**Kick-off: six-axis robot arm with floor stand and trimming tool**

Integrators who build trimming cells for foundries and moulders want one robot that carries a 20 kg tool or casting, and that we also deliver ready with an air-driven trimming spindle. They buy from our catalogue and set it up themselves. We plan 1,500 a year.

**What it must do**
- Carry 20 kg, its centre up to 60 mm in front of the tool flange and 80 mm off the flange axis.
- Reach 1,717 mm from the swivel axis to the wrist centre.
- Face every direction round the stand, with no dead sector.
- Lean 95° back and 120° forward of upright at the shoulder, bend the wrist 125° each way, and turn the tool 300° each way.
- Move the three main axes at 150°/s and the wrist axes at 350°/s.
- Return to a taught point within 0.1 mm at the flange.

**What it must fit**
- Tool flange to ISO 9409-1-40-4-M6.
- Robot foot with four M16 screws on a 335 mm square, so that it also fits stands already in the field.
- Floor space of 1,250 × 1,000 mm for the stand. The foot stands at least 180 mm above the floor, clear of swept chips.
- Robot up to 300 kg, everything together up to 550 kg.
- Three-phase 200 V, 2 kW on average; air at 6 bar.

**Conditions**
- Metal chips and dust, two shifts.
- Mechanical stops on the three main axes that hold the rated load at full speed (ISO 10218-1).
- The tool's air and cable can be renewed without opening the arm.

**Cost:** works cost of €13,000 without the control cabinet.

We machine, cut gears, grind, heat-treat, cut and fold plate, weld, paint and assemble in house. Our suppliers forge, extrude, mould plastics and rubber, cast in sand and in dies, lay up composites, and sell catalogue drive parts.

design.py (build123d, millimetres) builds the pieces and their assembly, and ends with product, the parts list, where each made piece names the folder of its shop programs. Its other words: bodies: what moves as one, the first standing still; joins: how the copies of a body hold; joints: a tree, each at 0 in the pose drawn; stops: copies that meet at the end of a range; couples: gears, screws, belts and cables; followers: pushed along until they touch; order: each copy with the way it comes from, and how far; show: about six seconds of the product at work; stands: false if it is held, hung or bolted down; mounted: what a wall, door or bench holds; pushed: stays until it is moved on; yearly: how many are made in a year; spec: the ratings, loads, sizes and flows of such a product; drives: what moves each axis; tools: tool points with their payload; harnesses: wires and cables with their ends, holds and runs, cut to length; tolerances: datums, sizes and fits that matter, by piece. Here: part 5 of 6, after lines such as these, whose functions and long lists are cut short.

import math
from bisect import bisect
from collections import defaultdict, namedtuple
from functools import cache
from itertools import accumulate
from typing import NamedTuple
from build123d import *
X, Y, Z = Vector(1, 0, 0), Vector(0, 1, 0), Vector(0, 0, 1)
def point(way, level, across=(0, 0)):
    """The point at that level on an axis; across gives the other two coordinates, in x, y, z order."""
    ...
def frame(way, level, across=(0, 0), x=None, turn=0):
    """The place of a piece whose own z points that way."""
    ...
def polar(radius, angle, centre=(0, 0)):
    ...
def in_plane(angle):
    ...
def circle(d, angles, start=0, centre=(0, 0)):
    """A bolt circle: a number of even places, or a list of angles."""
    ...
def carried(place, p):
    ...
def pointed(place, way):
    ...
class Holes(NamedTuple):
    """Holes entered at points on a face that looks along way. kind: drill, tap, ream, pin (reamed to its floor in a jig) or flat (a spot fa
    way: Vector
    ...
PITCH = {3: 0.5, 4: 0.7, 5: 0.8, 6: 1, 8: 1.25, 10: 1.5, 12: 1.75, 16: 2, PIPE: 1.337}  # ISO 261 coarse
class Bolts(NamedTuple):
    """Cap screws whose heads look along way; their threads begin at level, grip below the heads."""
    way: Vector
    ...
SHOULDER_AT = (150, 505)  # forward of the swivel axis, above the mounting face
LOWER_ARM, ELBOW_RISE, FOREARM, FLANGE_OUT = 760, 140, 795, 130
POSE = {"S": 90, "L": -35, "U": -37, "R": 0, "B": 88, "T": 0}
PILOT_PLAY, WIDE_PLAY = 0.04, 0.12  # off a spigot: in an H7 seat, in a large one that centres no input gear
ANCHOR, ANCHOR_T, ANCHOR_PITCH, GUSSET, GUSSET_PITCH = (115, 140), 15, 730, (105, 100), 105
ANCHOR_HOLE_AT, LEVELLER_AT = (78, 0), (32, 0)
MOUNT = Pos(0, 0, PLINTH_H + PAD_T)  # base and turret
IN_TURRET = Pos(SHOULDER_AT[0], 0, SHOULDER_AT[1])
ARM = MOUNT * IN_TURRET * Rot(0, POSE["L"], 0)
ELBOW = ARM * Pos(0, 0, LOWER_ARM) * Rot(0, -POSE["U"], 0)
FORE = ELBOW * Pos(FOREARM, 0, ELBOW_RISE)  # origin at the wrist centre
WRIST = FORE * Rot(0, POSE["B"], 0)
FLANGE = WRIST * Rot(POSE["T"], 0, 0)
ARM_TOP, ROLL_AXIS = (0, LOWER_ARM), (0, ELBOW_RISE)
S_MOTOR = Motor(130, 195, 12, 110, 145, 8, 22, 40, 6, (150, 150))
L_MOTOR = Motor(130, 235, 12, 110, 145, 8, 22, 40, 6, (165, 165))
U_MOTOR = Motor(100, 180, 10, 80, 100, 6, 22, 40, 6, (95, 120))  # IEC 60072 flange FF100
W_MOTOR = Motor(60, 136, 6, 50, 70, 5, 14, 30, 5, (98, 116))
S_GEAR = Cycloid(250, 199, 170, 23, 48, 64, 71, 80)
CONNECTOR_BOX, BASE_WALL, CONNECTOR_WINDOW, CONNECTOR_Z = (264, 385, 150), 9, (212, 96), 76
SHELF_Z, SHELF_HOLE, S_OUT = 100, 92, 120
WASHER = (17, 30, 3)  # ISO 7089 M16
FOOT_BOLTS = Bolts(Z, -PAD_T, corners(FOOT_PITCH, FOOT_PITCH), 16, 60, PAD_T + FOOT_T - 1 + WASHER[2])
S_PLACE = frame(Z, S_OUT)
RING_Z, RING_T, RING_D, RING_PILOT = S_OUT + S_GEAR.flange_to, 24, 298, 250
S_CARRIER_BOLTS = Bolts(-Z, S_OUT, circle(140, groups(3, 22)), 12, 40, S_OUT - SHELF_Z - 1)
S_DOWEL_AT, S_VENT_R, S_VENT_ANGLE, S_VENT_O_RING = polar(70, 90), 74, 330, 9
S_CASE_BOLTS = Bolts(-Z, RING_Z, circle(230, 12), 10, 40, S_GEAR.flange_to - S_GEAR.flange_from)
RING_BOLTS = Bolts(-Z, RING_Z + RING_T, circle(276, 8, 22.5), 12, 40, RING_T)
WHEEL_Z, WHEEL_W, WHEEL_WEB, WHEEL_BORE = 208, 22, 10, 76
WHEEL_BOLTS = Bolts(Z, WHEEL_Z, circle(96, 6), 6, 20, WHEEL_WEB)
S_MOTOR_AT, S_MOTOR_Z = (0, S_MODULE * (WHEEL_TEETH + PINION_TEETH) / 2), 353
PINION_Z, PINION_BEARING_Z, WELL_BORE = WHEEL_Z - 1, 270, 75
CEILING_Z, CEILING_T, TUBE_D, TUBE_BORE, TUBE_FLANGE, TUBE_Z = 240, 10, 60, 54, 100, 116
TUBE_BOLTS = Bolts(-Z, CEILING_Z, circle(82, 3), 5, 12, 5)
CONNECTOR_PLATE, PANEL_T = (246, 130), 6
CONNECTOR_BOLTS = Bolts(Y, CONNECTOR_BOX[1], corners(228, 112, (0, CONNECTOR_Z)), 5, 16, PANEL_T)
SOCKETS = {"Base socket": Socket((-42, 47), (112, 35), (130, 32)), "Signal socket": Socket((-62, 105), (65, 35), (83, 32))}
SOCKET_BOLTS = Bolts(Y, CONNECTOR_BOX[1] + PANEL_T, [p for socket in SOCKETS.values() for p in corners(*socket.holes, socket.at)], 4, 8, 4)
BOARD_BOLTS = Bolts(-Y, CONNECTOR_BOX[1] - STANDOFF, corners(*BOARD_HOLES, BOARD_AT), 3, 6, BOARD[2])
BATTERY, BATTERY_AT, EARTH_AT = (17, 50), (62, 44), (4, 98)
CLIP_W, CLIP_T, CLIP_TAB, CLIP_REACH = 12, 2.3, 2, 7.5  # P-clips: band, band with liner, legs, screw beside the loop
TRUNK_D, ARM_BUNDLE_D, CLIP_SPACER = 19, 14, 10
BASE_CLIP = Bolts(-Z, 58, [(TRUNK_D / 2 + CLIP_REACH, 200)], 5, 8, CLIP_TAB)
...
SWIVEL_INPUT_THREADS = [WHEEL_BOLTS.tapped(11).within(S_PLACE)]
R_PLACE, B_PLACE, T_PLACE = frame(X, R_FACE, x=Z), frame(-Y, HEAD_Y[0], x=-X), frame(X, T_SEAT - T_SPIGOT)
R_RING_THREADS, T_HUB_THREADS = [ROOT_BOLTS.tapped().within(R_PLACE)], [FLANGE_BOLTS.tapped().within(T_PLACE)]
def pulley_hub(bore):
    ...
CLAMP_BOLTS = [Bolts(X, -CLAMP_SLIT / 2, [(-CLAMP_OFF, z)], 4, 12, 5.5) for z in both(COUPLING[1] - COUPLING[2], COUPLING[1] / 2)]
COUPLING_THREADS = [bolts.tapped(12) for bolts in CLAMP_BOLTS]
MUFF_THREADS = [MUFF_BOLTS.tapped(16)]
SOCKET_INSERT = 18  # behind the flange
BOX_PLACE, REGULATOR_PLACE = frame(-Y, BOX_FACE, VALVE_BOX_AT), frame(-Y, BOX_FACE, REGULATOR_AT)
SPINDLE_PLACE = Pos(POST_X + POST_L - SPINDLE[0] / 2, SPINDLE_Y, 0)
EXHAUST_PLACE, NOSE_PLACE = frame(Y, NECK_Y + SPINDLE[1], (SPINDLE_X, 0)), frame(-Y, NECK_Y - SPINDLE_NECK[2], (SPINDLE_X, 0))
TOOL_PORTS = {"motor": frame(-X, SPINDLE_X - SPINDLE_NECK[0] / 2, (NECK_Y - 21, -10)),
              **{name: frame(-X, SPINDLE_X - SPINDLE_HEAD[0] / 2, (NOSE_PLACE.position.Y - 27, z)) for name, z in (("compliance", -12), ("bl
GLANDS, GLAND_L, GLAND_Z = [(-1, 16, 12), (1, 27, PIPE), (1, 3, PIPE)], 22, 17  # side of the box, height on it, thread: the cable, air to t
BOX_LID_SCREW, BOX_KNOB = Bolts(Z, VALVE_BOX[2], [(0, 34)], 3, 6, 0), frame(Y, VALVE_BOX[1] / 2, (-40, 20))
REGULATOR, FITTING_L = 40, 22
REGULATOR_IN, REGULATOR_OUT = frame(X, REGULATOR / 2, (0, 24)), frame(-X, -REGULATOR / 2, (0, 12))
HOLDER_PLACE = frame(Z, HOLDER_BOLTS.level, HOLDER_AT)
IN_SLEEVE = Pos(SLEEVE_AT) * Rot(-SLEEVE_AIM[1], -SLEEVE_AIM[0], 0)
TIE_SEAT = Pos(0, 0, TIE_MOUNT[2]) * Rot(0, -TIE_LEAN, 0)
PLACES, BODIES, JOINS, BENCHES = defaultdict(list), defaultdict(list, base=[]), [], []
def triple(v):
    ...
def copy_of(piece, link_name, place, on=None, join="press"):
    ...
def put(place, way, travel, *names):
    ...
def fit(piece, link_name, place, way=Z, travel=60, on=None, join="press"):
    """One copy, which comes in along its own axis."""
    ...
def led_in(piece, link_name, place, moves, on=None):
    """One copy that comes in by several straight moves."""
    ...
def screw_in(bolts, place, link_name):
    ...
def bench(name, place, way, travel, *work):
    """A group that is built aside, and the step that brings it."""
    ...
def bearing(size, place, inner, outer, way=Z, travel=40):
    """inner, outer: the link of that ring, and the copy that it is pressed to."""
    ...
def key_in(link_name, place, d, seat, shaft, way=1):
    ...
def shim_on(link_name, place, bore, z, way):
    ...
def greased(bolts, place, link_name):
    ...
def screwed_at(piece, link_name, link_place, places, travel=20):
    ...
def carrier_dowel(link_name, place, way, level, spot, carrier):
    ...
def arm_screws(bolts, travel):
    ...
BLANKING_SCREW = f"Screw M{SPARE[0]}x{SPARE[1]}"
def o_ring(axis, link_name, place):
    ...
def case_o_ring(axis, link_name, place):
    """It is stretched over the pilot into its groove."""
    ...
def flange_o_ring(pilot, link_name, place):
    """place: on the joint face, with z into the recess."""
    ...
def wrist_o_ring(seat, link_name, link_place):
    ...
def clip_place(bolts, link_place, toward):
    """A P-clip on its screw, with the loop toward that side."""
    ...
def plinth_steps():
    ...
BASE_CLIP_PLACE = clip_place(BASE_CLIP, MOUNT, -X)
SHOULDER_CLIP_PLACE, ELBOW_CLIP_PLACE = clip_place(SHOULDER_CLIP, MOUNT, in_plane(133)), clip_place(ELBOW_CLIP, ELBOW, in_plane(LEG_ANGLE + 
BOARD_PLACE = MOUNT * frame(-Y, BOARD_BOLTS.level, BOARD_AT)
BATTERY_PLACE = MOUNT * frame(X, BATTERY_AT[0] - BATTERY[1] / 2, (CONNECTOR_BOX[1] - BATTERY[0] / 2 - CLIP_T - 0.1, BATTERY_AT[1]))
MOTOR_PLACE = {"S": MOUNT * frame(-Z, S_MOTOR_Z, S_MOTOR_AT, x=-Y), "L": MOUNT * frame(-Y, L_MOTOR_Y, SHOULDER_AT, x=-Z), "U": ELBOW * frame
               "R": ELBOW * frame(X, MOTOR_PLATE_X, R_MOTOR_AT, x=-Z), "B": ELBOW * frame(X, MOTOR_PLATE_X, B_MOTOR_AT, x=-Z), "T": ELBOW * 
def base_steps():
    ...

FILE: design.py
def swivel_steps():
    unit = MOUNT * S_PLACE
    return [
        bench("swivel", MOUNT, Z, 60,
              fit("Turret", "turret", MOUNT), flange_o_ring(TUBE_D, "turret", MOUNT * frame(Z, CEILING_Z)),
              fit("Cable tube", "turret", MOUNT * TUBE_PLACE, -Z, 100), screw_in(TUBE_BOLTS, MOUNT, "turret"),
              flange_o_ring(RING_PILOT, "turret", MOUNT * frame(Z, RING_BOLTS.level)),
              bench("swivel reducer", MOUNT, -Z, 140,
                    put(unit, Z, 60, copy_of("Swivel reducer case", "turret", unit), copy_of("Swivel reducer carrier", "base", unit), copy_of("Swivel reducer input", "S input", unit)),
                    fit("Lip seal", "base", unit, -Z, 15, "Swivel reducer carrier-1"), case_o_ring("S", "turret", unit),
                    carrier_dowel("base", MOUNT, -Z, S_OUT, S_DOWEL_AT, "Swivel reducer carrier-1"),
                    fit("Swivel ring", "turret", MOUNT * RING_PLACE), screw_in(S_CASE_BOLTS, MOUNT, "turret"),
                    fit("Centre gear", "S input", MOUNT * WHEEL_PLACE), screw_in(WHEEL_BOLTS, MOUNT, "S input")),
              screw_in(RING_BOLTS, MOUNT, "turret"), o_ring("S", "base", unit),
              bench("base", MOUNT, -Z, 80, *base_steps()), screw_in(S_CARRIER_BOLTS, MOUNT, "base"),
              fit("Trunk clip", "base", BASE_CLIP_PLACE, Z, 70), screw_in(BASE_CLIP, MOUNT, "base")),
        flange_o_ring(S_MOTOR.pilot, "turret", MOTOR_PLACE["S"]),
        bench("swivel motor", MOUNT, Z, 160, fit("Swivel pinion", "S rotor", MOUNT * PINION_PLACE), fit("Pinion retainer", "S rotor", MOUNT * RETAINER_PLACE, -Z, 120, "Swivel pinion-1"),
              bearing("6208", MOUNT * frame(Z, PINION_BEARING_Z, S_MOTOR_AT), ("S rotor", "Swivel pinion-1"), ("turret", None), travel=90),
              put(MOUNT, Z, 60, copy_of("Swivel motor", "turret", MOTOR_PLACE["S"]), copy_of("Swivel rotor", "S rotor", MOUNT * frame(-Z, S_MOTOR_Z, S_MOTOR_AT))),
              screw_in(RETAINER_BOLT, MOUNT, "S rotor")),
        screw_in(S_MOTOR_BOLTS, MOUNT, "turret"), greased(S_GREASE, MOUNT, "turret"), *screwed_at(BLANKING_SCREW, "turret", MOUNT, TURRET_SPARES),
        fit("Grommet", "turret", MOUNT * frame(Z, DECK_Z, GROMMET_AT), Z, 20, "Turret-1", "snap"), fit("Eye bolt", "turret", MOUNT * frame(Z, EYE_Z, EYE_AT), Z, 30)]


def panel_steps():
    panel = MOUNT * frame(-Y, CONNECTOR_BOX[1] + PANEL_T)
    return [
        bench("connector panel", MOUNT, Y, 60,
              fit("Connector plate", "base", panel), put(MOUNT, Y, 30, *[copy_of(piece, "base", MOUNT * frame(Y, SOCKET_BOLTS.level, socket.at)) for piece, socket in SOCKETS.items()]),
              screw_in(SOCKET_BOLTS, MOUNT, "base"), put(MOUNT, -Y, 10, *[copy_of("Standoff", "base", MOUNT * frame(-Y, CONNECTOR_BOX[1], at)) for at in BOARD_BOLTS.spots]),
              fit("Battery board", "base", BOARD_PLACE), screw_in(BOARD_BOLTS, MOUNT, "base"),
              fit("Battery clip", "base", clip_place(BATTERY_CLIP, MOUNT, -Z)), fit("Battery", "base", BATTERY_PLACE, Z, 60, "Battery clip-1", "clamp"),
              screw_in(BATTERY_CLIP, MOUNT, "base"), screw_in(EARTH_BOLT, MOUNT, "base")),
        screw_in(CONNECTOR_BOLTS, MOUNT, "base")]


def main_drive(axis, name, housing, link_place, case, carrier, case_bolts, motor_screws):
    """Reducer, input gear and motor of the shoulder or the elbow."""
    motor, rotor = MOTOR_PLACE[axis], f"{axis} rotor"
    shaft_end = motor * frame(-Z, L_MOTOR.reach)
    # The input gear is listed with the reducer that it is sold with; it is screwed to the motor first, and comes out with it
    unit = put(case, -Z, 110, copy_of(f"{name} reducer case", housing, case), copy_of(f"{name} reducer carrier", "lower arm", carrier), copy_of(f"{name} reducer input gear", rotor, shaft_end))
    return [bench(f"{axis} reducer", case, -Z, 110, unit, case_o_ring(axis, housing, case)),
            screw_in(case_bolts, link_place, housing), flange_o_ring((L_MOTOR if axis == "L" else U_MOTOR).pilot, housing, motor),
            put(motor, -Z, 220, copy_of(f"{name} motor", housing, motor), copy_of(f"{name} rotor", rotor, motor)), screw_in(motor_screws, link_place, housing),
            screw_in(Bolts(Z, L_MOTOR.reach, [(0, 0)], 6, 30, INPUT_WEB), motor, rotor), o_ring(axis, "lower arm", carrier)]


def shoulder_steps():
    return [*main_drive("L", "Shoulder", "turret", MOUNT, MOUNT * IN_TURRET * L_PLACE, ARM * L_PLACE, L_CASE_BOLTS, L_MOTOR_BOLTS), greased(L_GREASE, MOUNT, "turret"),
            *screwed_at("Stop buffer", "turret", MOUNT, L_BUFFERS), carrier_dowel("lower arm", ARM, -Y, L_OUT, L_DOWEL_AT, "Shoulder reducer carrier-1"),
            fit("Lower arm", "lower arm", ARM, -Y, 160), *arm_screws(L_CARRIER_BOLTS, 110), *screwed_at("Grease plug", "lower arm", ARM, [L_VENT, U_VENT]),
            fit("Arm plug", "lower arm", ARM * frame(-X, ARM_PLUG.level, ARM_PLUG.spots[0]), Z, 20), screw_in(ARM_EARTH, ARM, "lower arm")]


# The twist shaft stands turned, so that its teeth lie in the cross shaft's gaps.
TWIST_TURN = (180 - POSE["B"]) % (360 / TWIST_MITRE.teeth)
TWIST = FORE * Rot(-TWIST_TURN, 0, 0)
SLEEVE_TURN, BEND = Rot(0, 0, -40), FORE * TUBE_TURN  # the sleeve stands with its set screw toward the lid
SLEEVE_PLACE = ELBOW * frame(X, SLEEVE_X[0], ROLL_AXIS, x=Z) * SLEEVE_TURN


def gear_cartridge(housing, held_by, link_name, shaft_link, place, shaft_place):
    """A short shaft in two bearings, with a mitre gear inside the wrist and a spur gear outside."""
    at = lambda y: shaft_place * Pos(0, 0, y)
    work = [first := fit("Cross shaft", shaft_link, at(TWIST_MITRE.front))]
    (shaft,), width = first["put"], BEARING["6800"][2]
    race = lambda y, way: bearing("6800", at(y), (shaft_link, shaft), (link_name, None), way)
    work += [race(TWIST_MITRE.back, -Z), fit("Bearing spacer", shaft_link, at(TWIST_MITRE.back + width)), fit(housing, link_name, place, on=held_by), race(CHEEK_Y[1] - width, Z)]
    work += [shim_on(shaft_link, shaft_place, TWIST_SHAFT_D, y, way) for y, way in ((TWIST_MITRE.back - SHIM, -Z), (CHEEK_Y[1], Z))]
    work += [key_in(shaft_link, at(TWIST_MITRE.front), TWIST_SHAFT_D, seat, shaft, way) for seat, way in zip(CROSS_SHAFT.keyseats, (-1, 1))]
    return [*work, fit("Twist mitre gear", shaft_link, shaft_place, -Z, 20, shaft), fit("Spur gear", shaft_link, at(SPUR_Y), Z, 20, shaft)]


def pulley_on(piece, link_name, place, seat, way, travel=40):
    """seat: the radius at which the set screw bears."""
    return [fit(piece, link_name, place, way, travel), fit("Set screw", link_name, place * frame(X, seat + SET_SCREW[1], (0, PULLEY_HUB / 2)), Z, 70)]


def long_shaft_steps():
    tube, shaft = BEND * frame(X, BEND_TUBE_X[1] - BEND_TUBE_L, x=Z), TWIST * frame(X, TWIST_SHAFT_X[0], x=Z)
    bend_gear, twist_gear = (place * frame(-X, 0, x=Z) for place in (BEND, TWIST))
    return [fit("Bend tube", "B tube", tube),
            *[fit("Needle bearing HK1014", "B tube", tube * Pos(0, 0, z), way, 20, "Bend tube-1") for (_, z, _), way in zip(BEND_TUBE.seats, (-Z, Z))],
            fit("Twist shaft seal", "B tube", tube * Pos(0, 0, BEND_TUBE_L - SHAFT_SEAL[2]), Z, 20, "Bend tube-1"),
            bearing("6804", FORE * frame(X, BEND_BEARING_X), ("B tube", "Bend tube-1"), ("forearm", None)),
            fit("Bearing collar", "forearm", FORE * frame(X, -BEND_MITRE.back), Z, 20),
            shim_on("B tube", bend_gear, BEND_MITRE.bore, BEND_MITRE.back - SHIM, -Z), key_in("B tube", tube, BEND_TUBE.d, BEND_TUBE.keyseats[1], "Bend tube-1"),
            fit("Bend mitre gear", "B tube", bend_gear, -Z, 40, "Bend tube-1"), fit("Thrust washer", "T drag", FORE * frame(X, BEND_TUBE_X[1]), Z, 20),
            fit("Twist shaft", "T shaft", shaft, Z, 820), shim_on("T shaft", twist_gear, TWIST_MITRE.bore, TWIST_MITRE.back - SHIM, -Z),
            key_in("T shaft", shaft, TWIST_SHAFT_D, TWIST_SHAFT.keyseats[0], "Twist shaft-1"), fit("Twist mitre gear", "T shaft", twist_gear, -Z, 20, "Twist shaft-1")]


def forearm_steps():
    """The front half of the bend tube comes in by the nose, the rear half by the root. With the muff's front screw and the collar's set screw eased, the front half comes out again."""
    rear, muff = BEND * frame(X, BEND_TUBE_X[0], x=Z), FORE * MUFF_PLACE
    on_collar = (BEARING["6804"][1] - PILOT_PLAY) / 2 + SET_SCREW[1] - HEAD_Y[1]
    return [fit("Forearm", "forearm", FORE), fit("Bend tube seal", "forearm", FORE * frame(X, BEND_BEARING_X - TUBE_SEATS[1].depth), Z, 80, "Forearm-1"),
            bench("long shafts", FORE, X, 860, *long_shaft_steps()), fit("Set screw", "forearm", FORE * COLLAR_SCREW * Pos(0, 0, on_collar), Z, 30),
            fit("Sealing cap", "forearm", FORE * frame(X, NOSE_X - 5), Z, 15, "Forearm-1"),
            bench("rear bend tube", FORE, -X, 440, fit("Bend tube", "B tube", rear), fit("Needle bearing HK1014", "B tube", rear, -Z, 20, "Bend tube-2"),
                  key_in("B tube", rear, BEND_TUBE.d, BEND_TUBE.keyseats[1], "Bend tube-2"),
                  fit("Tube muff", "B tube", muff, Z, 40, ["Bend tube-1", "Bend tube-2"], "clamp"), screw_in(MUFF_BOLTS, muff, "B tube")),
            *screwed_at("Access plug", "forearm", FORE, [ACCESS_PORT]), *screwed_at("Port plug", "forearm", FORE, HEAD_PORTS), *(wrist_o_ring(seat, "forearm", FORE) for seat in HEAD_SEATS)]


def side_cover_steps():
    pin, width = WRIST * IDLER_PIN_PLACE, BEARING["6800"][2]
    spacer = lambda k: fit("Idler spacer", "wrist", pin * Pos(0, 0, k * (width + IDLER_SPACER) - IDLER_SPACER), Z, 25)
    race = lambda k, way: bearing("6800", pin * Pos(0, 0, k * (width + IDLER_SPACER)), ("wrist", None), ("T idler", "Idler gear-1"), way)
    return [fit("Side cover", "wrist", WRIST),
            bench("idler", WRIST, -Y, 30, fit("Idler gear", "T idler", WRIST * frame(Y, SPUR_Y + SPUR_HUB, IDLER_AT, turn=180 / SPUR_TEETH)), race(0, -Z), spacer(1), race(1, Z), fit("Idler pin", "wrist", pin, -Z, 25), spacer(2)),
            fit("Idler washer", "wrist", WRIST * frame(Y, IDLER_SEAT[1], IDLER_AT)), screw_in(IDLER_BOLT, WRIST, "wrist"), *screwed_at("Port plug", "wrist", WRIST, SPUR_PORTS)]

def wrist_steps():
    lay = WRIST * frame(Y, 0, (LAY_X, 0))
    bend, twist, half_pitch = FORE * B_PLACE, WRIST * T_PLACE, Rot(0, 0, 180 / TWIST_MITRE.teeth)
    return [
        fit("Wrist body", "wrist", WRIST, X, 140),
        bench("cross shaft", FORE, Y, 50, *gear_cartridge("Cross shaft housing", None, "forearm", "T cross", FORE * CARTRIDGE_PLACE, WRIST * frame(Y, 0))),
        screw_in(CARTRIDGE_BOLTS, FORE, "forearm"),
        fit("Cheek seal", "wrist", WRIST * frame(Y, CHEEK_Y[0] + 0.5), Z, 30, "Wrist body-1"),
        bearing("6810", FORE * frame(Y, CHEEK_BEARING_Y), ("forearm", "Cross shaft housing-1"), ("wrist", None)),
        bench("bend reducer", FORE, -Y, 90,
              put(bend, Z, 60, copy_of("Bend reducer hub", "forearm", bend), copy_of("Bend reducer output", "wrist", WRIST * B_PLACE), copy_of("Bend wave generator", "B input", bend)),
              shim_on("B input", FORE * frame(-Y, 0), BEND_MITRE.bore, BEND_MITRE.back - SHIM, -Z),
              key_in("B input", FORE * frame(-Y, 0, x=-X), BEND_MITRE.bore, (BEND_MITRE.front + KEY_IN, KEY_L), "Bend wave generator-1", -1),
              fit("Bend mitre gear", "B input", FORE * frame(-Y, 0, x=-X), -Z, 30, "Bend wave generator-1")),
        screw_in(B_HUB_BOLTS, FORE, "forearm"), screw_in(B_RING_BOLTS, WRIST, "wrist"),
        fit("Bend cover", "wrist", WRIST * BEND_COVER_PLACE), screw_in(B_COVER_BOLTS, WRIST, "wrist"),
        bench("lay shaft", WRIST, Y, 60, *gear_cartridge("Lay shaft housing", "Wrist body-1", "wrist", "T lay", lay * Pos(0, 0, TWIST_MITRE.back), lay)),
        put(WRIST, Y, 20, *[copy_of("Dowel 3x10", "wrist", WRIST * frame(Y, CHEEK_Y[1] - DOWEL[1] / 2, at), "Wrist body-1") for at in SIDE_DOWELS]),
        bench("side cover", WRIST, Y, 30, *side_cover_steps()), screw_in(SIDE_BOLTS, WRIST, "wrist"),
        bearing("686", WRIST * frame(X, T_ROOM_X - BEARING["686"][2]), ("T input", None), ("wrist", "Wrist body-1")), *screwed_at("Port plug", "wrist", WRIST, TWIST_PORTS),
        wrist_o_ring(T_PILOT_SEAT, "wrist", WRIST),
        bench("twist reducer", WRIST, X, 30,
              put(twist, Z, 30, copy_of("Twist reducer housing", "wrist", twist), copy_of("Twist reducer output", "flange", FLANGE * T_PLACE)),
              bench("twist generator", twist, -Z, 40, fit("Twist wave generator", "T input", twist * half_pitch),
                    shim_on("T input", WRIST * frame(X, LAY_X), TWIST_MITRE.bore, TWIST_MITRE.back - SHIM, -Z),
                    key_in("T input", WRIST * frame(X, LAY_X) * half_pitch, TWIST_SHAFT_D, (TWIST_MITRE.front + KEY_IN, KEY_L), "Twist wave generator-1", -1),
                    fit("Twist mitre gear", "T input", WRIST * frame(X, LAY_X) * half_pitch, -Z, 20, "Twist wave generator-1"))),
        screw_in(T_RING_BOLTS, WRIST, "wrist"),
        bench("tool flange", FLANGE, X, 60, fit("Tool flange", "flange", FLANGE * FLANGE_PLACE),
              fit("Dowel 6x16", "flange", FLANGE * frame(X, FLANGE_OUT - 8, circle(FLANGE_PCD, 1)[0]), Z, 20, "Tool flange-1")),
        screw_in(FLANGE_BOLTS, FLANGE, "flange")]


def wrist_motor_steps():
    coupling = TWIST * frame(X, COUPLING_X - FOREARM, x=Z)
    belt = lambda x, side: {"put": [copy_of("Timing belt", "elbow", ELBOW * frame(X, x, ROLL_AXIS, x=side))], "in_place": "threaded"}
    pulley = lambda way, x, at: ELBOW * frame(way, x - way.X * (PULLEY_W / 2 + PULLEY_HUB), at, x=Z)
    over_key, tube = KEY - KEY_SUNK, BEND * frame(X, BEND_TUBE_X[0], x=Z)
    work = [key_in("R sleeve", SLEEVE_PLACE, ROLL_SLEEVE.d, ROLL_SLEEVE.keyseats[0], "Roll sleeve-1", -5),
            *pulley_on("Roll pulley", "R sleeve", pulley(-X, R_BELT_X, ROLL_AXIS) * SLEEVE_TURN.inverse(), ROLL_SLEEVE.d / 2 + over_key, Z, 120), belt(R_BELT_X, -Y),
            key_in("B tube", tube, BEND_TUBE.d, BEND_TUBE.keyseats[0], "Bend tube-2", -4), *pulley_on("Bend pulley", "B tube", tube, BEND_TUBE.d / 2 + over_key, -Z, 100), belt(B_BELT_X, Y),
            fit("Thrust washer", "T drag", FORE * frame(X, BEND_TUBE_X[0] - 1), -Z, 70),
            fit("Coupling", "T shaft", coupling, -Z, 70, ["Twist shaft-1", "Wrist rotor-3"], "clamp"), screw_in(CLAMP_BOLTS[1], coupling, "T shaft"),
            put(ELBOW, -X, 70, *[copy_of("Plate dowel", "elbow", ELBOW * frame(X, MOTOR_PLATE_X + 1, at), "Elbow casing-1") for at in MOTOR_PLATE_DOWELS]),
            fit("Motor plate", "elbow", ELBOW * frame(X, MOTOR_PLATE_X), -Z, 130), screw_in(MOTOR_PLATE_BOLTS, ELBOW, "elbow")]
    for axis, bolts, place in (("R", R_MOTOR_BOLTS, pulley(X, R_BELT_X, R_MOTOR_AT)), ("B", B_MOTOR_BOLTS, pulley(-X, B_BELT_X, B_MOTOR_AT))):
        motor, rotor = MOTOR_PLACE[axis], f"{axis} rotor"
        work += [bench(f"{axis} motor", ELBOW, -X, 120, put(motor, Z, 60, copy_of("Wrist motor", "elbow", motor), copy_of("Wrist rotor", rotor, motor * Rot(0, 0, 180))),
                       *pulley_on("Motor pulley", rotor, place, W_MOTOR.shaft / 2 + 2, Z if axis == "R" else -Z)),
                 put(ELBOW, -X, 140, *[copy_of("Motor screw", "elbow", ELBOW * frame(-X, bolts.level - W_MOTOR.flange, at)) for at in bolts.spots])]
    return [*work, fit("Motor bell", "elbow", ELBOW * BELL_PLACE * Rot(0, 0, -TWIST_TURN), -Z, 160),
            put(ELBOW, -X, 130, copy_of("Wrist motor", "elbow", MOTOR_PLACE["T"]), copy_of("Wrist rotor", "T shaft", MOTOR_PLACE["T"] * Rot(0, 0, 180 - TWIST_TURN))),
            screw_in(T_MOTOR_BOLTS, ELBOW, "elbow"), screw_in(CLAMP_BOLTS[0], coupling, "T shaft")]


def upper_arm_steps():
    roll, sleeve = FORE * R_PLACE, SLEEVE_PLACE
    return [
        fit("Elbow casing", "elbow", ELBOW), *main_drive("U", "Elbow", "elbow", ELBOW, ELBOW * U_PLACE, ARM * U_IN_ARM, U_CASE_BOLTS, U_MOTOR_BOLTS),
        carrier_dowel("lower arm", ARM, -Y, U_OUT, U_DOWEL_AT, "Elbow reducer carrier-1"), *screwed_at("Elbow buffer", "elbow", ELBOW, U_BUFFERS),
        *screwed_at("Grease nipple", "elbow", ELBOW, [U_GREASE]), *screwed_at(BLANKING_SCREW, "elbow", ELBOW, CASING_SPARES),
        bench("roll reducer", FORE, X, 290,
              fit("Roll sleeve", "R sleeve", sleeve),
              *[fit("Needle bearing HK2016", "R sleeve", sleeve * Pos(0, 0, z), way, 20, "Roll sleeve-1") for (_, z, _), way in zip(ROLL_SLEEVE.seats, (-Z, Z))],
              key_in("R sleeve", sleeve, ROLL_SLEEVE.d, ROLL_SLEEVE.keyseats[1], "Roll sleeve-1"),
              put(roll, Z, 60, copy_of("Roll reducer hub", "elbow", roll), copy_of("Roll reducer output", "forearm", roll), copy_of("Roll wave generator", "R sleeve", roll * SLEEVE_TURN, "Roll sleeve-1"))),
        screw_in(R_HUB_BOLTS, FORE, "elbow"),
        bearing("6807", ELBOW * frame(X, BULKHEAD_X[0] + 1, ROLL_AXIS), ("R sleeve", "Roll sleeve-1"), ("elbow", "Elbow casing-1"), -Z, 130),
        bench("forearm", FORE, X, 400, *forearm_steps()), screw_in(ROOT_BOLTS, FORE, "forearm"), *wrist_steps(), *wrist_motor_steps()]


def cover_steps():
    clip = lambda bolts, place, link_place, link_name: [fit("Clip spacer", link_name, place * Pos(0, 0, -CLIP_SPACER)), fit("Arm clip", link_name, place), screw_in(bolts, link_place, link_name)]
    return [fit("Hub cap", "lower arm", ARM * HUB_CAP_PLACE), screw_in(CAP_BOLTS, ARM, "lower arm"),
            *[fit("Hub seal", "lower arm", ARM * frame(-Y, duct + HUB_GAP, at), Z, 20, hub, "glue") for duct, at, hub in ((DUCT_Y[1], (0, 0), "Lower arm-1"), (LEG_Y[1], ARM_TOP, "Hub cap-1"))],
            fit("Shoulder duct", "turret", MOUNT, -Y), screw_in(DUCT_BOLTS, MOUNT, "turret"), fit("Elbow duct", "elbow", ELBOW, -Y, 140), screw_in(LEG_BOLTS, ELBOW, "elbow"),
            *clip(SHOULDER_CLIP, SHOULDER_CLIP_PLACE, MOUNT, "turret"), *clip(ELBOW_CLIP, ELBOW_CLIP_PLACE, ELBOW, "elbow"),
            fit("Shoulder cover", "turret", MOUNT, -Y), screw_in(DUCT_COVER_BOLTS, MOUNT, "turret"),
            fit("Arm hatch", "lower arm", ARM * frame(-Y, HATCH_Y + HATCH_BOLTS.grip), -Z, 30), screw_in(HATCH_BOLTS, ARM, "lower arm"),
            fit("Elbow cover", "elbow", ELBOW, -Y), screw_in(ELBOW_COVER_BOLTS, ELBOW, "elbow"),
            fit("Motor cap", "elbow", ELBOW * MOTOR_CAP_PLACE), screw_in(MOTOR_CAP_BOLTS, ELBOW, "elbow"),
            fit("Belt lid", "elbow", ELBOW * frame(Z, CASING_TOP)), screw_in(BELT_LID_BOLTS, ELBOW, "elbow"),
            fit("Rear seal", "elbow", ELBOW, -X, 60, "Elbow casing-1", "glue"), fit("Rear cover", "elbow", ELBOW, -X, 160), screw_in(REAR_TOP_BOLTS, ELBOW, "elbow"), screw_in(REAR_LOW_BOLTS, ELBOW, "elbow")]


TIE_MOUNT_PLACE = ELBOW * frame(-X, REAR_X, TIE_MOUNT_STUD.spots[0], x=Z, turn=-TIE_TURN)
GLAND_PLACES = [ELBOW * BOX_PLACE * frame(side * X, side * VALVE_BOX[0] / 2, (high, GLAND_Z)) for side, high, _ in GLANDS]
AIR_PLACES = [*GLAND_PLACES[1:], ELBOW * REGULATOR_PLACE * REGULATOR_IN, *(FLANGE * port for port in TOOL_PORTS.values())]


def rail_steps():
    nuts = lambda bolts: [fit("Slot nut", "elbow", ELBOW * frame(bolts.way, bolts.level, at), X, 520) for at in bolts.spots]
    saddle = lambda piece, x: fit(piece, "elbow", ELBOW * Pos(x, RAIL_Y, CASING_TOP + RAIL))
    return [fit("Hose rail", "elbow", ELBOW * RAIL_PLACE, Y), *nuts(BOX_PLATE_BOLTS), *nuts(SADDLE_BOLTS), screw_in(RAIL_BOLTS, ELBOW, "elbow"),
            fit("Rail cap", "elbow", ELBOW * RAIL_PLACE, -Z, 20, "Hose rail-1"), fit("Front rail cap", "elbow", ELBOW * frame(-X, RAIL_X[1], (RAIL_Y, RAIL_Z)), -Z, 20, "Hose rail-1"),
            fit("Tie mount", "elbow", TIE_MOUNT_PLACE, Z, 15),
            *[saddle(piece, x) for piece, x in zip(("Hose saddle", "Hose saddle", "Front hose saddle"), SADDLES_X)], screw_in(SADDLE_BOLTS, ELBOW, "elbow"),
            bench("valve panel", ELBOW, Z, 140, fit("Box plate", "elbow", ELBOW * frame(-Y, BOX_FACE + PLATE_T)), fit("Valve box", "elbow", ELBOW * BOX_PLACE),
                  screw_in(BOX_LID_SCREW, ELBOW * BOX_PLACE, "elbow"), fit("Override knob", "elbow", ELBOW * BOX_PLACE * BOX_KNOB, Z, 15),
                  screw_in(BOX_BOLTS, ELBOW, "elbow"), fit("Cable gland", "elbow", GLAND_PLACES[0], Z, 15), *[fit("Air fitting", "elbow", place, Z, 15) for place in AIR_PLACES[:2]],
                  bench("regulator", ELBOW, -Z, 60,
                        put(ELBOW, -Y, 60, copy_of("Air regulator", "elbow", ELBOW * REGULATOR_PLACE), copy_of("Air gauge", "elbow", ELBOW * REGULATOR_PLACE * Pos(0, 0, REGULATOR + 2))),
                        fit("Air fitting", "elbow", AIR_PLACES[2], Z, 15), fit("Stem elbow", "elbow", ELBOW * REGULATOR_PLACE * REGULATOR_OUT, Z, 15)),
                  screw_in(REGULATOR_BOLTS, ELBOW, "elbow")),
            screw_in(BOX_PLATE_BOLTS, ELBOW, "elbow")]


def tool_steps():
    spindle = FLANGE * SPINDLE_PLACE
    ring = FLANGE * NOSE_PLACE * Pos(0, 0, SPINDLE_HEAD[2])
    dowels = lambda way, x, spots, on: put(FLANGE, way, 15, *[copy_of("Plate dowel", "flange", FLANGE * frame(X, x - PLATE_DOWEL[1] / 2, at), on) for at in spots])
    return [bench("adapter", FLANGE, X, 30, fit("Tool adapter", "flange", FLANGE * ADAPTER_PLACE), fit("Centring bush", "flange", FLANGE * frame(X, FLANGE_OUT - 5), -Z, 25, "Tool adapter-1")),
            screw_in(TOOL_BOLTS, FLANGE, "flange"), dowels(X, ADAPTER_X[1], ADAPTER_DOWELS, "Tool adapter-1"),
            bench("tool post", FLANGE, X, 30, fit("Tool post", "flange", FLANGE * POST_PLACE), *(dowels(b.way, b.level, spots, "Tool post-1") for b, spots in POST_ENDS),
                  fit("Tool plate", "flange", FLANGE * frame(X, ADAPTER_X[1]), -Z), screw_in(POST_TOP_BOLTS, FLANGE, "flange"), *screwed_at(BLANKING_SCREW, "flange", FLANGE * POST_PLACE, [POST_SPARE])),
            screw_in(TOOL_PLATE_BOLTS, FLANGE, "flange"),
            bench("spindle", FLANGE, X, 100, fit("Spindle", "flange", spindle), dowels(X, SPINDLE_BOLTS.level, SPINDLE_DOWELS, "Spindle-1"), fit("Tool arm", "flange", FLANGE * TOOL_ARM_PLACE, X, 30),
                  bench("spindle head", FLANGE * NOSE_PLACE, Z, 20, fit("Spindle nose", "flange", FLANGE * NOSE_PLACE),
                        fit("Guide ring", "flange", ring, Z, 25), fit("Set screw", "flange", ring * GUIDE_RING_SCREW, Z, 15)),
                  *screwed_at("Air fitting", "flange", FLANGE, TOOL_PORTS.values(), 15),
                  fit("Silencer", "flange", FLANGE * EXHAUST_PLACE, Z, 20), screw_in(SPINDLE_BOLTS, FLANGE, "flange"),
                  fit("Hose bracket", "flange", FLANGE * frame(Z, BRACKET_BOLTS.level)), screw_in(BRACKET_BOLTS, FLANGE, "flange"),
                  fit("Hose holder", "flange", FLANGE * HOLDER_PLACE, -X), screw_in(HOLDER_BOLTS, FLANGE, "flange")),
            screw_in(POST_LOW_BOLTS, FLANGE, "flange")]


def foot_steps():
    levellers = [fit("Levelling screw", "base", place * Pos(*LEVELLER_AT, ANCHOR_T), Z, 15) for place in PLACES["Anchor foot"]]
    return levellers + [led_in(piece, "base", MOUNT * Pos(p), [Z * (FOOT_BOLTS.length + 5), X * p.X])
                        for piece, lift in (("Washer M16", -WASHER[2]), (f"Screw M16x{FOOT_BOLTS.length}", 0)) for p in FOOT_BOLTS.at(FOOT_BOLTS.grip + lift)]


# The robot is built on an open stand, so that the harness is reached from below. Every screw goes in with medium thread lock, every grease plug on thread sealant.
# The covers of the wrist and the cross shaft's housing lie on liquid gasket; lip seals pass the ends of their shafts on a fitting sleeve.
# The P-clips are listed ahead of the harness; they are closed round it before they are screwed down
ORDER = [bench("plinth", MOUNT, Z, 60, *plinth_steps()),
         bench("robot", MOUNT, Z, 60, *swivel_steps(), *shoulder_steps(), bench("upper arm", ELBOW, Y, 80, *upper_arm_steps()),
               *arm_screws(U_CARRIER_BOLTS, 100), *cover_steps(), *panel_steps()),
         *foot_steps(), *rail_steps(), *tool_steps()]


def copies(piece, shape):
    return [place * shape for place in PLACES[piece]]


# ---------------------------------------------------------------- wiring
def station(place, at, **ways):
    """A point and its directions, in the product's frame."""
    return {"at": triple(carried(place, at)), **{word: triple(pointed(place, way)) for word, way in ways.items()}}


def via(place, *spots):
    return [triple(carried(place, p)) for p in spots]


def covered(cover, *way):
    return {"via": list(way), "cover": cover}


def in_clip(copy, place, d):
    return {"by": copy, **station(place, (-d / 2 - CLIP_REACH, 0, d / 2 + CLIP_T + 0.1), along=Y)}


def contacts(columns, rows, pitch, x=0):
    return [(x + (i - (columns - 1) / 2) * pitch[0], (j - (rows - 1) / 2) * pitch[1]) for i in range(columns) for j in range(rows)]


def socket_back(piece, spots):
    face = MOUNT * frame(Y, SOCKET_BOLTS.level - SOCKET_INSERT, SOCKETS[piece].at)
    pins = {str(k + 1): triple(carried(face, spot)) for k, spot in enumerate(spots)}
    return {"on": f"{piece}-1", "by": "lead", "pins": pins, **station(face, (0, 0, 0), out=-Z, row=X)}  # crimp contacts that snap into the insert


# Power contacts: 1 to 24 the phases and earth of each motor, 25 to 36 the brakes, 37 the lower arm's earth; 41 and 42 are the frame's earth screws.
MODULE_W, MODULE_40A, MODULE_16A, MODULE_10A = 14.65, (1, 4, (0, 8.2)), (2, 4, (6.5, 7.5)), (2, 6, (5, 5))
POWER_MODULES = (MODULE_40A, MODULE_40A, MODULE_16A, MODULE_16A, MODULE_10A, MODULE_40A)
POWER_CONTACTS = [spot for k, module in enumerate(POWER_MODULES) for spot in contacts(*module, (k - 2.5) * MODULE_W)] + contacts(2, 1, (7 * MODULE_W, 0))


# Motor, its phase wires and the current that they carry without end, its power plug and its encoder plug
FEEDS = {"S": ("Swivel motor-1", "2.5 mm2", 13, "M23 6", "M17 7"), "L": ("Shoulder motor-1", "4 mm2", 18, "M23 6", "M17 7"),
         "U": ("Elbow motor-1", "AWG16", 5.7, "Mini-Fit 2x3", "Micro-Fit 2x4"),
         **{axis: (f"Wrist motor-{k + 1}", "AWG20", 2.8, "Mini-Fit 2x3", "Micro-Fit 2x4") for k, axis in enumerate("RBT")}}
MOTOR_CORES = [("U", "red"), ("V", "white"), ("W", "blue"), ("PE", "green-yellow"), ("BRAKE", "brown"), ("BRAKE_0V", "black")]
ENCODER_CORES = [("5V", "red"), ("0V", "black"), ("DATA", "blue"), ("DATA_N", "white"), ("BAT", "orange"), ("BAT_0V", "grey")]
COMMON_NETS = ("PE", "BAT", "BAT_0V")
BASE_LOOP = [(125, 110), (110, 150), (105, 190), (100, 230), (95, 270), (90, 310), (75, 350)]  # radius and angle

def arm_harness():
    """Fine wires and torsion cables cross S, L and U loose in a greased braid, clamped with each axis in the middle of its travel. In the base they lie in a loop round the swivel axis, which winds up and opens."""
    beside_bar = (TIE_BAR + ARM_BUNDLE_D) / 2
    ends = {"power": socket_back("Base socket", POWER_CONTACTS), "signal": socket_back("Signal socket", contacts(7, 6, (5.8, 4.7))) | {"amps": 10, "mm2": 2.5},
            "earth": {"on": "Connector plate-1", "by": "ring M4", **station(MOUNT, EARTH_BOLT.at(0)[0], out=-Z, row=-Y)},
            "base earth": {"on": "Base-1", "by": "ring M5", **station(MOUNT, BASE_EARTH.at(0)[0], out=Y, row=-Z)},
            "arm earth": {"on": "Lower arm-1", "by": "ring M5", **station(ARM, ARM_EARTH.at(0)[0], out=Z, row=Y)},
            "backup": {"board": "Battery board-1", "ref": "J3"}}
    wires, cables = [["PE", f"power.{pin}", f"{end}.1", "4 mm2 green-yellow PTFE flex 600 V"] for pin, end in ((41, "base earth"), (42, "earth"), (37, "arm earth"))], []
    for k, (axis, (copy, size, amps, *plugs)) in enumerate(FEEDS.items()):
        motor = {"S": S_MOTOR, "L": L_MOTOR, "U": U_MOTOR}.get(axis, W_MOTOR)
        for end, plug, (mouth, way) in zip(("motor", "encoder"), plugs, motor_sockets(motor)):
            ends[f"{axis} {end}"] = {"on": copy, "by": plug, "keyed": f"coded and sleeved {axis}", "fitted_in_place": axis in "SL", **station(MOTOR_PLACE[axis], mouth, out=way, row=Y)}
        net = lambda name: name if name in COMMON_NETS else f"{axis}_{name}"
        wires += [[net(name), f"power.{4 * k + n + 1 if n < 4 else 2 * k + n + 21}", f"{axis} motor.{n + 1}", f"{size if n < 4 else 'AWG24'} {colour} PTFE flex 600 V", (amps, amps, amps, 0, 0.5, 0.5)[n]]
                  for n, (name, colour) in enumerate(MOTOR_CORES)]
        wires += [[name, f"backup.{2 * k + n + 1}", f"signal.{6 * k + n + 5}", f"AWG26 {colour}", 0.001] for n, (name, colour) in enumerate(ENCODER_CORES[4:])]
        cables.append({"kind": "6x0.14 screened robot cable for torsion, twisted pairs, drain wire", "d": 4.2, "from": "signal", "to": f"{axis} encoder",
                       "cores": [[net(name), str(6 * k + n + 1), str(n + 1), colour, 0.15] for n, (name, colour) in enumerate(ENCODER_CORES)] + [[net("SCREEN"), str(37 + k), "7", "bare", 0]]})
    holds = {"fan": station(MOUNT, (0, 240, 46), along=-Y), "base": in_clip("Trunk clip-1", BASE_CLIP_PLACE, TRUNK_D),
             "deck": {"by": "Grommet-1", **station(MOUNT, point(Z, DECK_Z - 4, GROMMET_AT), along=Z)},
             "turret": {"tie": "Turret-1", **station(MOUNT, (TURRET_TIE[0] + beside_bar, TURRET_TIE[1] - TIE_OFF, DUCT_INLET[1]), along=-Y)},
             "shoulder": in_clip("Arm clip-1", SHOULDER_CLIP_PLACE, ARM_BUNDLE_D), "elbow": in_clip("Arm clip-2", ELBOW_CLIP_PLACE, ARM_BUNDLE_D),
             **{name: {"tie": "Lower arm-1", **station(ARM, (HATCH_AT[0], ARM_TIE_Y + beside_bar, z), along=Z)} for name, z in (("arm low", ARM_TIES[0] + TIE_OFF), ("arm high", ARM_TIES[1] - TIE_OFF))},
             "casing": {"tie": "Elbow casing-1", **station(ELBOW, (CASING_TIE[0] + TIE_OFF, CASING_TIE_Y, CASING_TIE[1] + beside_bar), along=-X)},
             "rear": station(ELBOW, (-44, -12, 74), along=(-X * 3 - Z).normalized())}
    in_cover = lambda r, y: point(Y, y, polar(r, 223, SHOULDER_AT))
    in_leg = lambda r, y: point(Y, y, polar(r, LEG_ANGLE))
    leg = math.hypot(*LEG_AT)
    loop = lambda z: [point(Z, z, polar(r, angle)) for r, angle in BASE_LOOP]
    runs = [covered("sleeve", "power", 205, "fan"), ["signal", 190, "fan"], ["earth", 230, *via(MOUNT, (14, 350, 76)), "fan"], ["base earth", 110, "fan"],
            covered("sleeve", "backup", 220, "fan"), covered("tape", "fan", 40, "base"), ["arm high", 125, "arm earth"],
            covered("braid", "base", 935, *via(MOUNT, *loop(44), (30, 16, 52), (0, 12, 100), (0, 12, 260), (-20, 45, 300)), "deck"),
            covered("sleeve", "deck", 100, "S motor"), ["deck", 95, "S encoder"],
            covered("sleeve", "deck", 245, *via(MOUNT, (10, 60, 395), (90, 66, 405)), "L motor"), ["deck", 280, *via(MOUNT, (10, 60, 385), (90, 66, 390)), "L encoder"],
            covered("braid", "base", 1030, *via(MOUNT, *loop(20), (20, 4, 34), (0, -10, 100), (0, -10, 265), (-30, -30, 310), (-70, -62, 300)), "turret"),
            covered("tape", "turret", 255, *via(MOUNT, point(Y, -195, DUCT_INLET), (-55, -235, 315)), "shoulder"),
            covered("braid", "shoulder", 575, *via(MOUNT, in_cover(45, -236), in_cover(0, -195)), *via(ARM, (8, -135, 45), (30, -132, 150)), "arm low", 63, "arm high",
                    570, *via(ARM, (40, -165, 600), (12, -185, LOWER_ARM - 50), (0, -240, LOWER_ARM)), *via(ELBOW, in_leg(45, -284)), "elbow"),
            covered("tape", "elbow", 400, *via(ELBOW, in_leg(leg - 40, -284), in_leg(leg, -235), in_leg(leg, -100), (125, -40, 108)), "casing"), ["casing", 123, "rear"],
            *[["rear", length, f"{axis} {end}"] for axis, lengths in {"U": (90, 125), "R": (100, 120), "B": (115, 135), "T": (120, 145)}.items()
              for end, length in zip(("motor", "encoder"), lengths)]]
    return {"name": "Arm", "after": "Arm clip-2", "ends": ends, "holds": holds, "runs": runs, "wires": wires, "cables": cables}


def battery_leads():
    return {"name": "Battery leads", "after": "Battery-1", "runs": [["cell", 75, "plug"]],
            "ends": {"cell": {"on": "Battery-1", "by": "lead", "pitch": 4, **station(BATTERY_PLACE, Z * BATTERY[1], out=Z, row=X)}, "plug": {"board": "Battery board-1", "ref": "J1"}},
            "wires": [["CELL_1", "cell.1", "plug.1", "AWG24 red", 0.001], ["BAT_0V", "cell.2", "plug.2", "AWG24 black", 0.001]]}


# The dress pack comes from the cell's wall, passes behind the turret, rises to the rail and runs close over the wrist to the tool.
WALL_END, WALL_OUT = (1090, -30, 130), Vector(*polar(1, 130), slope(8)).normalized()
HOSE_WAY = [(875, 220, 150), (645, 455, 150), (375, 640, 200), (90, 735, 330), (-160, 720, 535), (-340, 600, 785), (-445, 420, 1040), (-505, 210, 1285)]
TOOL_HOSE_WAY = [(-295, -45, 145), (-185, 0, 160), (-80, 45, 175), (35, 70, 185), (150, 50, 170), (220, -35, 140), (220, -145, 95), (150, -225, 60)]
AIR_ENDS = ["valve motor", "valve blower", "regulator", *TOOL_PORTS]


def dress_pack():
    saddles = ("Hose saddle-1", "Hose saddle-2", "Front hose saddle-1")
    holds = {name: {"by": copy, **station(ELBOW, (x, *HOSE_AT), along=in_plane(-dip))} for name, copy, x, dip in zip(("rear", "middle", "front"), saddles, SADDLES_X, (0, 0, SADDLE_DIP))}
    holds["cover"] = {"tie": "Tie mount-1", **station(TIE_MOUNT_PLACE * TIE_SEAT, Z * HOSE_D / 2, along=X)}
    holds["branch"], holds["inlet"] = (station(ELBOW, (x, *HOSE_AT), along=X) for x in (170, 336))
    holds["holder"] = {"by": "Hose holder-1", **station(FLANGE * HOLDER_PLACE * IN_SLEEVE, Z * (HOLDER_SLEEVE[1] - 12), along=Z)}
    ends = {"wall": {"by": "open", **station(Location(), WALL_END, out=WALL_OUT)},
            "box": {"on": "Cable gland-1", "by": "lead", **station(GLAND_PLACES[0], Z * GLAND_L, out=Z)},
            **{name: {"on": f"Air fitting-{k + 1}", "by": "fitting", **station(AIR_PLACES[k], Z * FITTING_L, out=Z)} for k, name in enumerate(AIR_ENDS)}}
    runs = [covered("orange conduit 36", "wall", 2870, *via(Location(), *HOSE_WAY), "cover", 365, *via(ELBOW, (-265, -15, 220), (-190, -60, 280)), "rear", 241, "branch", 70, "middle"),
            covered("yellow conduit 36", "middle", 96, "inlet"), covered("yellow conduit 29", "inlet", 50, "front", 1060, *via(FORE, *TOOL_HOSE_WAY), "holder"),
            *[["holder", length, port] for port, length in zip(TOOL_PORTS, (205, 215, 210))],
            ["cover", 371, *via(ELBOW, (-235, -50, 215), (-165, -95, 310)), "box"],
            ["branch", 225, *via(ELBOW, (210, -100, 280), (170, -135, 272)), "regulator"],
            ["valve motor", 328, *via(ELBOW, (240, -80, 335)), "inlet"], ["valve blower", 324, *via(ELBOW, (240, -92, 328)), "inlet"]]
    lines = [("5x0.5 robot cable", 7, "wall", "box"), ("grey PU hose 10x8", 10, "wall", "regulator"), ("red PU hose 10x8", 10, "wall", "compliance"),
             *[("black PU hose 10x8", 10, f"valve {port}", port) for port in ("motor", "blower")]]
    return {"name": "Dress pack", "ends": ends, "holds": holds, "runs": runs, "cables": [{"kind": kind, "d": d, "from": a, "to": b} for kind, d, a, b in lines]}


# Supplies; the controller, with its breaker and fuses, stands in a cabinet of its own and plugs into the base.
#   200 V three-phase from six servo amplifiers, Base socket-1: S 13 A, L 18 A, U 5.7 A, R, B and T 2.8 A each; three times that for seconds.
#     S and L are wound for 0.64 N m an ampere: at full speed, 3825 rpm at most, they give back 148 V. They have a 40 A module each; the other four share two of 16 A.
#   24 V from the brake outputs, Base socket-1: 0.5 A to each of six spring brakes. The stop button cuts amplifiers and brake outputs, so the brakes fall in.
#   5 V from the axis board, Signal socket-1: 0.15 A to each of six absolute encoders, with a data pair, in a screened cable each.
#     Each screen goes by its drain wire to the encoder's frame, pin 7, and by pins 37 to 42 to the frame ground of the axis board.
#   3.6 V from the cell, through the battery board and the same six cables: 0.3 mA that keeps the encoders' turn counts.
#   24 V from the user outputs, 0.5 A through the valve cable to the valve box.
#   Air at 6 bar from the wall, through the grey hose, the regulator, the stem elbow and the valve box; from there one black hose drives the spindle, which lets it out
#     by its silencer, and one blows the chips off. At 400 Nl/min the way loses 0.4 bar. The red hose brings the pressure that sets the spindle's compliance.
#   Earth: the frame of Base socket-1 to the base and to the connector plate, a core to the lower arm, and one to each motor, which earths turret and elbow.
HARNESSES = [arm_harness(), battery_leads(), dress_pack()]


# ---------------------------------------------------------------- list of pieces
BLUE, IRON, ALLOY, BAR_ALLOY = "#3d8be0 paint", "ductile iron", "aluminium A356", "aluminium 6061-T6"
STEEL, TEMPERED, GEAR_STEEL = "mild steel S235", "alloy steel 42CrMo4", "case-hardening steel 16MnCr5"


def made(folder, material, finish):
    return {"folder": folder, "material": material, "finish": finish}


def bought(name, material, finish, grams, tapped=(), stud=None, **more):
    threads = [{"male": False, "d": f.d, "pitch": PITCH[f.d], "from": triple(p), "to": triple(p - f.way * f.depth)} for f in tapped for p in f.points]
    threads += [{"male": True, "d": stud[0], "pitch": PITCH[stud[0]], "from": [0, 0, 0], "to": [0, 0, -stud[1]]}] if stud else []
    return {"bought": name, "material": material, "finish": finish, "grams": grams, **({"threads": threads} if threads else {}), **more}


def pinned(cuts, position=0.02):
    """Reamed pin holes are held to a close position."""
    return [{"at": triple(p - f.way * 2), "size": "H7", "position": position} for f in cuts if isinstance(f, Holes) and f.kind == "ream" for p in f.points]


def in_line(seats, position=0.03, size="H7"):
    """Seats that share an axis, or that set a pair of gears."""
    return [{"at": triple(point(s.way, s.level, s.across) - s.way * s.depth / 2), "d": s.d, "size": size, "position": position} for s in seats]


def fitted(*rounds):
    """Diameters of a turned piece, as (diameter, height, tolerance)."""
    return [{"at": [0, 0, z], "d": d, "size": size} for d, z, size in rounds]


CLOSE = {"Plinth pad": pinned(PLINTH_PAD_CUTS, 0.12), "Base": pinned(BASE_CUTS, 0.05) + in_line([S_CARRIER_SEAT], 0.1, "H8"),
         "Turret": in_line(L_PILOTS) + in_line([*S_PILOTS, RING_SEAT], 0.05), "Lower arm": pinned(LOWER_ARM_CUTS, 0.08) + in_line(ARM_SEATS, 0.12, "H8"),
         "Elbow casing": in_line(U_PILOTS + R_SEATS, 0.06) + pinned(ELBOW_CASING_CUTS, 0.05), "Motor plate": in_line(MOTOR_PLATE_CUTS[3:4]) + pinned(MOTOR_PLATE_CUTS),
         "Forearm": in_line([*HEAD_SEATS, *TUBE_SEATS], 0.05) + in_line([ROOT_SEAT], 0.1, "H8"),
         "Wrist body": in_line([*WRIST_SEATS, CHEEK_SEAL_SEAT], 0.025) + pinned(WRIST_BODY_CUTS, 0.025), "Side cover": pinned(SIDE_COVER_CUTS),
         "Swivel ring": fitted((S_GEAR.pilot, RING_T / 2, "H7"), (RING_PILOT - PILOT_PLAY, RING_T + 2, "h7")), "Centre gear": fitted((WHEEL_BORE, WHEEL_WEB / 2, "H7")),
         **dict.fromkeys(("Cross shaft housing", "Lay shaft housing"), fitted((CARTRIDGE_SEAT, 2, "H7"), (CARTRIDGE_SEAT, CARTRIDGE_L - 2, "H7"))),
         "Tool flange": pinned(TOOL_FLANGE_CUTS) + fitted((FLANGE_PILOT, FLANGE_T - FLANGE_SPIGOT / 2, "h8"), (FLANGE_RECESS, FLANGE_T / 2, "H7")),
         "Tool adapter": pinned(TOOL_ADAPTER_CUTS), "Tool plate": pinned(TOOL_PLATE_CUTS), "Tool post": pinned(TOOL_POST_CUTS), "Tool arm": pinned(TOOL_ARM_CUTS, 0.03)}


def servo(name, motor, rating, grams):
    sold = f"AC servo motor 200 V {rating}, 24 V release, absolute encoder"
    return {f"{name} motor": bought(sold, "steel", "#1d1815 paint", round(0.75 * grams)), f"{name} rotor": bought(sold, "steel", "bright steel", round(0.25 * grams), shaft_thread(motor))}


def cycloid(name, axis, sold, grams):
    parts = {f"{name} reducer case": bought(sold, "steel", "blackened steel", round(0.27 * grams)),
             f"{name} reducer carrier": bought(sold, "steel", "bright steel", round(0.73 * grams), [CYCLOIDS[axis][2]])}
    return parts | ({"Swivel reducer input": bought(sold, "steel", "bright steel", 1100, SWIVEL_INPUT_THREADS)} if axis == "S" else {f"{name} reducer input gear": bought(sold, "steel", "bright steel", 250)})


RATIO = {"S": 36.75, "L": 153, "U": 153, "R": 50, "B": 50, "T": 50}
ROLL_UNIT = "strain wave reducer, hollow unit 32, 50 to 1, 76 N m, with crossed roller bearing, sealed and greased"
BEND_UNIT = "strain wave reducer, high-torque unit 25, 50 to 1, 51 N m, with crossed roller bearing, sealed and greased"
TWIST_UNIT = "strain wave reducer, short-cup unit 25, 50 to 1, 27 N m, 85 x 37, with crossed roller bearing and one input bearing, sealed and greased"
REGULATOR_UNIT = "air pressure regulator G1/4 with gauge"
PIECES = {
    "Plinth top": made("plinth_top", STEEL, "#5f86c4 paint"),
    "Plinth side": made("plinth_side", STEEL, "#5f86c4 paint"),
    "Plinth pad": made("plinth_pad", STEEL, "#b3a79c paint"),
    "Anchor foot": made("anchor_foot", STEEL, "#5f86c4 paint"),
    "Anchor gusset": made("anchor_gusset", STEEL, "#5f86c4 paint"),
    "Base": made("base", IRON, BLUE),
    "Turret": made("turret", IRON, BLUE),
    "Lower arm": made("lower_arm", ALLOY, BLUE),
    "Shoulder duct": made("shoulder_duct", ALLOY, BLUE),
    "Shoulder cover": made("shoulder_cover", ALLOY, BLUE),
    "Elbow casing": made("elbow_casing", ALLOY, BLUE),
    "Rear cover": made("rear_cover", ALLOY, BLUE),
    "Motor cap": made("motor_cap", ALLOY, BLUE),
    "Elbow duct": made("elbow_duct", ALLOY, BLUE),
    "Elbow cover": made("elbow_cover", ALLOY, BLUE),
    "Forearm": made("forearm", ALLOY, BLUE),
    "Wrist body": made("wrist_body", ALLOY, BLUE),
    "Bend cover": made("bend_cover", ALLOY, BLUE),
    "Side cover": made("side_cover", ALLOY, BLUE),
    "Connector plate": made("connector_plate", STEEL, BLUE),
    "Arm hatch": made("arm_hatch", STEEL, BLUE),
    "Belt lid": made("belt_lid", STEEL, BLUE),
    "Motor plate": made("motor_plate", STEEL, "blackened steel"),
    "Swivel ring": made("swivel_ring", "steel C45", "blackened steel"),
    "Cable tube": made("cable_tube", "steel C45", "bright steel"),
    "Hub cap": made("hub_cap", BAR_ALLOY, BLUE),
    "Motor bell": made("motor_bell", BAR_ALLOY, "aluminium"),
    "Swivel pinion": made("swivel_pinion", TEMPERED, "bright steel"),
    "Spur gear": made("spur_gear", GEAR_STEEL, "bright steel"),
    "Idler gear": made("idler_gear", GEAR_STEEL, "bright steel"),
    "Bend mitre gear": made("bend_mitre", GEAR_STEEL, "bright steel"),
    "Twist mitre gear": made("twist_mitre", GEAR_STEEL, "bright steel"),
    "Centre gear": made("centre_gear", TEMPERED, "bright steel"),
    "Roll sleeve": made("roll_sleeve", TEMPERED, "bright steel"),
    "Bend tube": made("bend_tube", TEMPERED, "bright steel"),
    "Cross shaft": made("cross_shaft", TEMPERED, "bright steel"),
    "Twist shaft": made("twist_shaft", "hardened shaft steel", "bright steel"),
    "Bearing spacer": made("bearing_spacer", "steel C45", "bright steel"),
    "Idler pin": made("idler_pin", TEMPERED, "bright steel"),
    "Stop pawl": made("stop_pawl", IRON, BLUE),
    "Pawl pin": made("pawl_pin", TEMPERED, "blackened steel"),
    "Cross shaft housing": made("cross_housing", "steel C45", "bright steel"),
    "Lay shaft housing": made("lay_housing", "steel C45", "bright steel"),
    "Tool flange": made("tool_flange", "steel C45", "bright steel"),
    "Centring bush": made("centring_bush", "steel C45", "bright steel"),
    "Pinion retainer": made("pinion_retainer", "steel C45", "bright steel"),
    "Battery board": made("battery_board", "FR4", "green plastic"),
    "Hose rail": made("hose_rail", "aluminium 6063-T6", "aluminium"),
    "Box plate": made("box_plate", "aluminium 5052-H32", "#cdb9a0 paint"),
    "Tool adapter": made("tool_adapter", BAR_ALLOY, "aluminium"),
    "Tool plate": made("tool_plate", BAR_ALLOY, "aluminium"),
    "Tool post": made("tool_post", BAR_ALLOY, "#6b6055 paint"),
    "Tool arm": made("tool_arm", BAR_ALLOY, "aluminium"),
    "Hose bracket": made("hose_bracket", BAR_ALLOY, "aluminium"),
    "Bearing collar": made("bearing_collar", "steel C45", "bright steel"),
    "Guide ring": made("guide_ring", "steel C45", "bright steel"),
    **servo("Swivel", S_MOTOR, "2.6 kW, 8.3 N m, 13 A, 3000 rpm, 5000 at most, brake 19.6 N m", 8600),
    **servo("Shoulder", L_MOTOR, "3.6 kW, 11.5 N m, 18 A, 3000 rpm, 5000 at most, brake 19.6 N m", 11000),
    **servo("Elbow", U_MOTOR, "1 kW, 3.2 N m, brake 7.8 N m", 5500),
    **servo("Wrist", W_MOTOR, "400 W, 1.27 N m, brake 1.27 N m", 1700),
    **cycloid("Swivel", "S", "cycloidal reducer, hollow, size 100, 36.75 to 1, 980 N m, with main bearings", 18400),
    **cycloid("Shoulder", "L", "cycloidal reducer, size 160, 153 to 1, 1570 N m, with main bearings", 20000),
    **cycloid("Elbow", "U", "cycloidal reducer, size 40, 153 to 1, 412 N m, with main bearings", 9300),
    "Roll reducer hub": bought(ROLL_UNIT, "steel", "grey steel", 2100),
    "Roll reducer output": bought(ROLL_UNIT, "steel", BLUE, 1800, R_RING_THREADS),
    "Roll wave generator": bought(ROLL_UNIT, "steel", "bright steel", 450),
    "Bend reducer hub": bought(BEND_UNIT, "steel", "grey steel", 1000),
    "Bend reducer output": bought(BEND_UNIT, "steel", "blackened steel", 750),
    "Bend wave generator": bought(BEND_UNIT, "steel", "bright steel", 300),
    "Twist reducer housing": bought(TWIST_UNIT, "steel", "blackened steel", 510),
    "Twist reducer output": bought(TWIST_UNIT, "steel", "grey steel", 520, T_HUB_THREADS),
    "Twist wave generator": bought(TWIST_UNIT, "steel", "bright steel", 180),
    "Motor pulley": bought("timing pulley HTD 5M, 24 teeth, bore 14, keyway", "aluminium", "aluminium", 35, pulley_hub(W_MOTOR.shaft)),
    "Bend pulley": bought("timing pulley HTD 5M, 36 teeth, bore 20, keyway", "aluminium", "aluminium", 85, pulley_hub(BEND_TUBE.d)),
    "Roll pulley": bought("timing pulley HTD 5M, 36 teeth, bore 35, keyway", "aluminium", "aluminium", 70, pulley_hub(ROLL_SLEEVE.d)),
    "Timing belt": bought("timing belt HTD 5M, 5 mm pitch, 10 wide, endless, 280 long, 56 teeth", "rubber", "black rubber", 10, flexible=True),
    "Coupling": bought("metal bellows coupling 32 x 38, clamp hubs, bores 14 keyed and 10, 4.5 N m", "aluminium", "aluminium", 50, COUPLING_THREADS),
    "Tube muff": bought("rigid clamp coupling 40 x 44, bores 20, one keyed, 25 N m", "aluminium", "aluminium", 100, MUFF_THREADS),
    "Needle bearing HK1014": bought("needle bearing HK1014-2RS, sealed and greased, 10 x 14 x 14", "bearing steel", "bright steel", 5),
    "Needle bearing HK2016": bought("needle bearing HK2016-2RS, sealed and greased, 20 x 26 x 16", "bearing steel", "bright steel", 18),
    "Thrust washer": bought("thrust washer 10 x 18 x 1", "bronze", "bronze", 1.5),
    "Parallel key": bought("parallel key DIN 6885 A 3 x 3 x 8", "steel", "bright steel", 0.5),
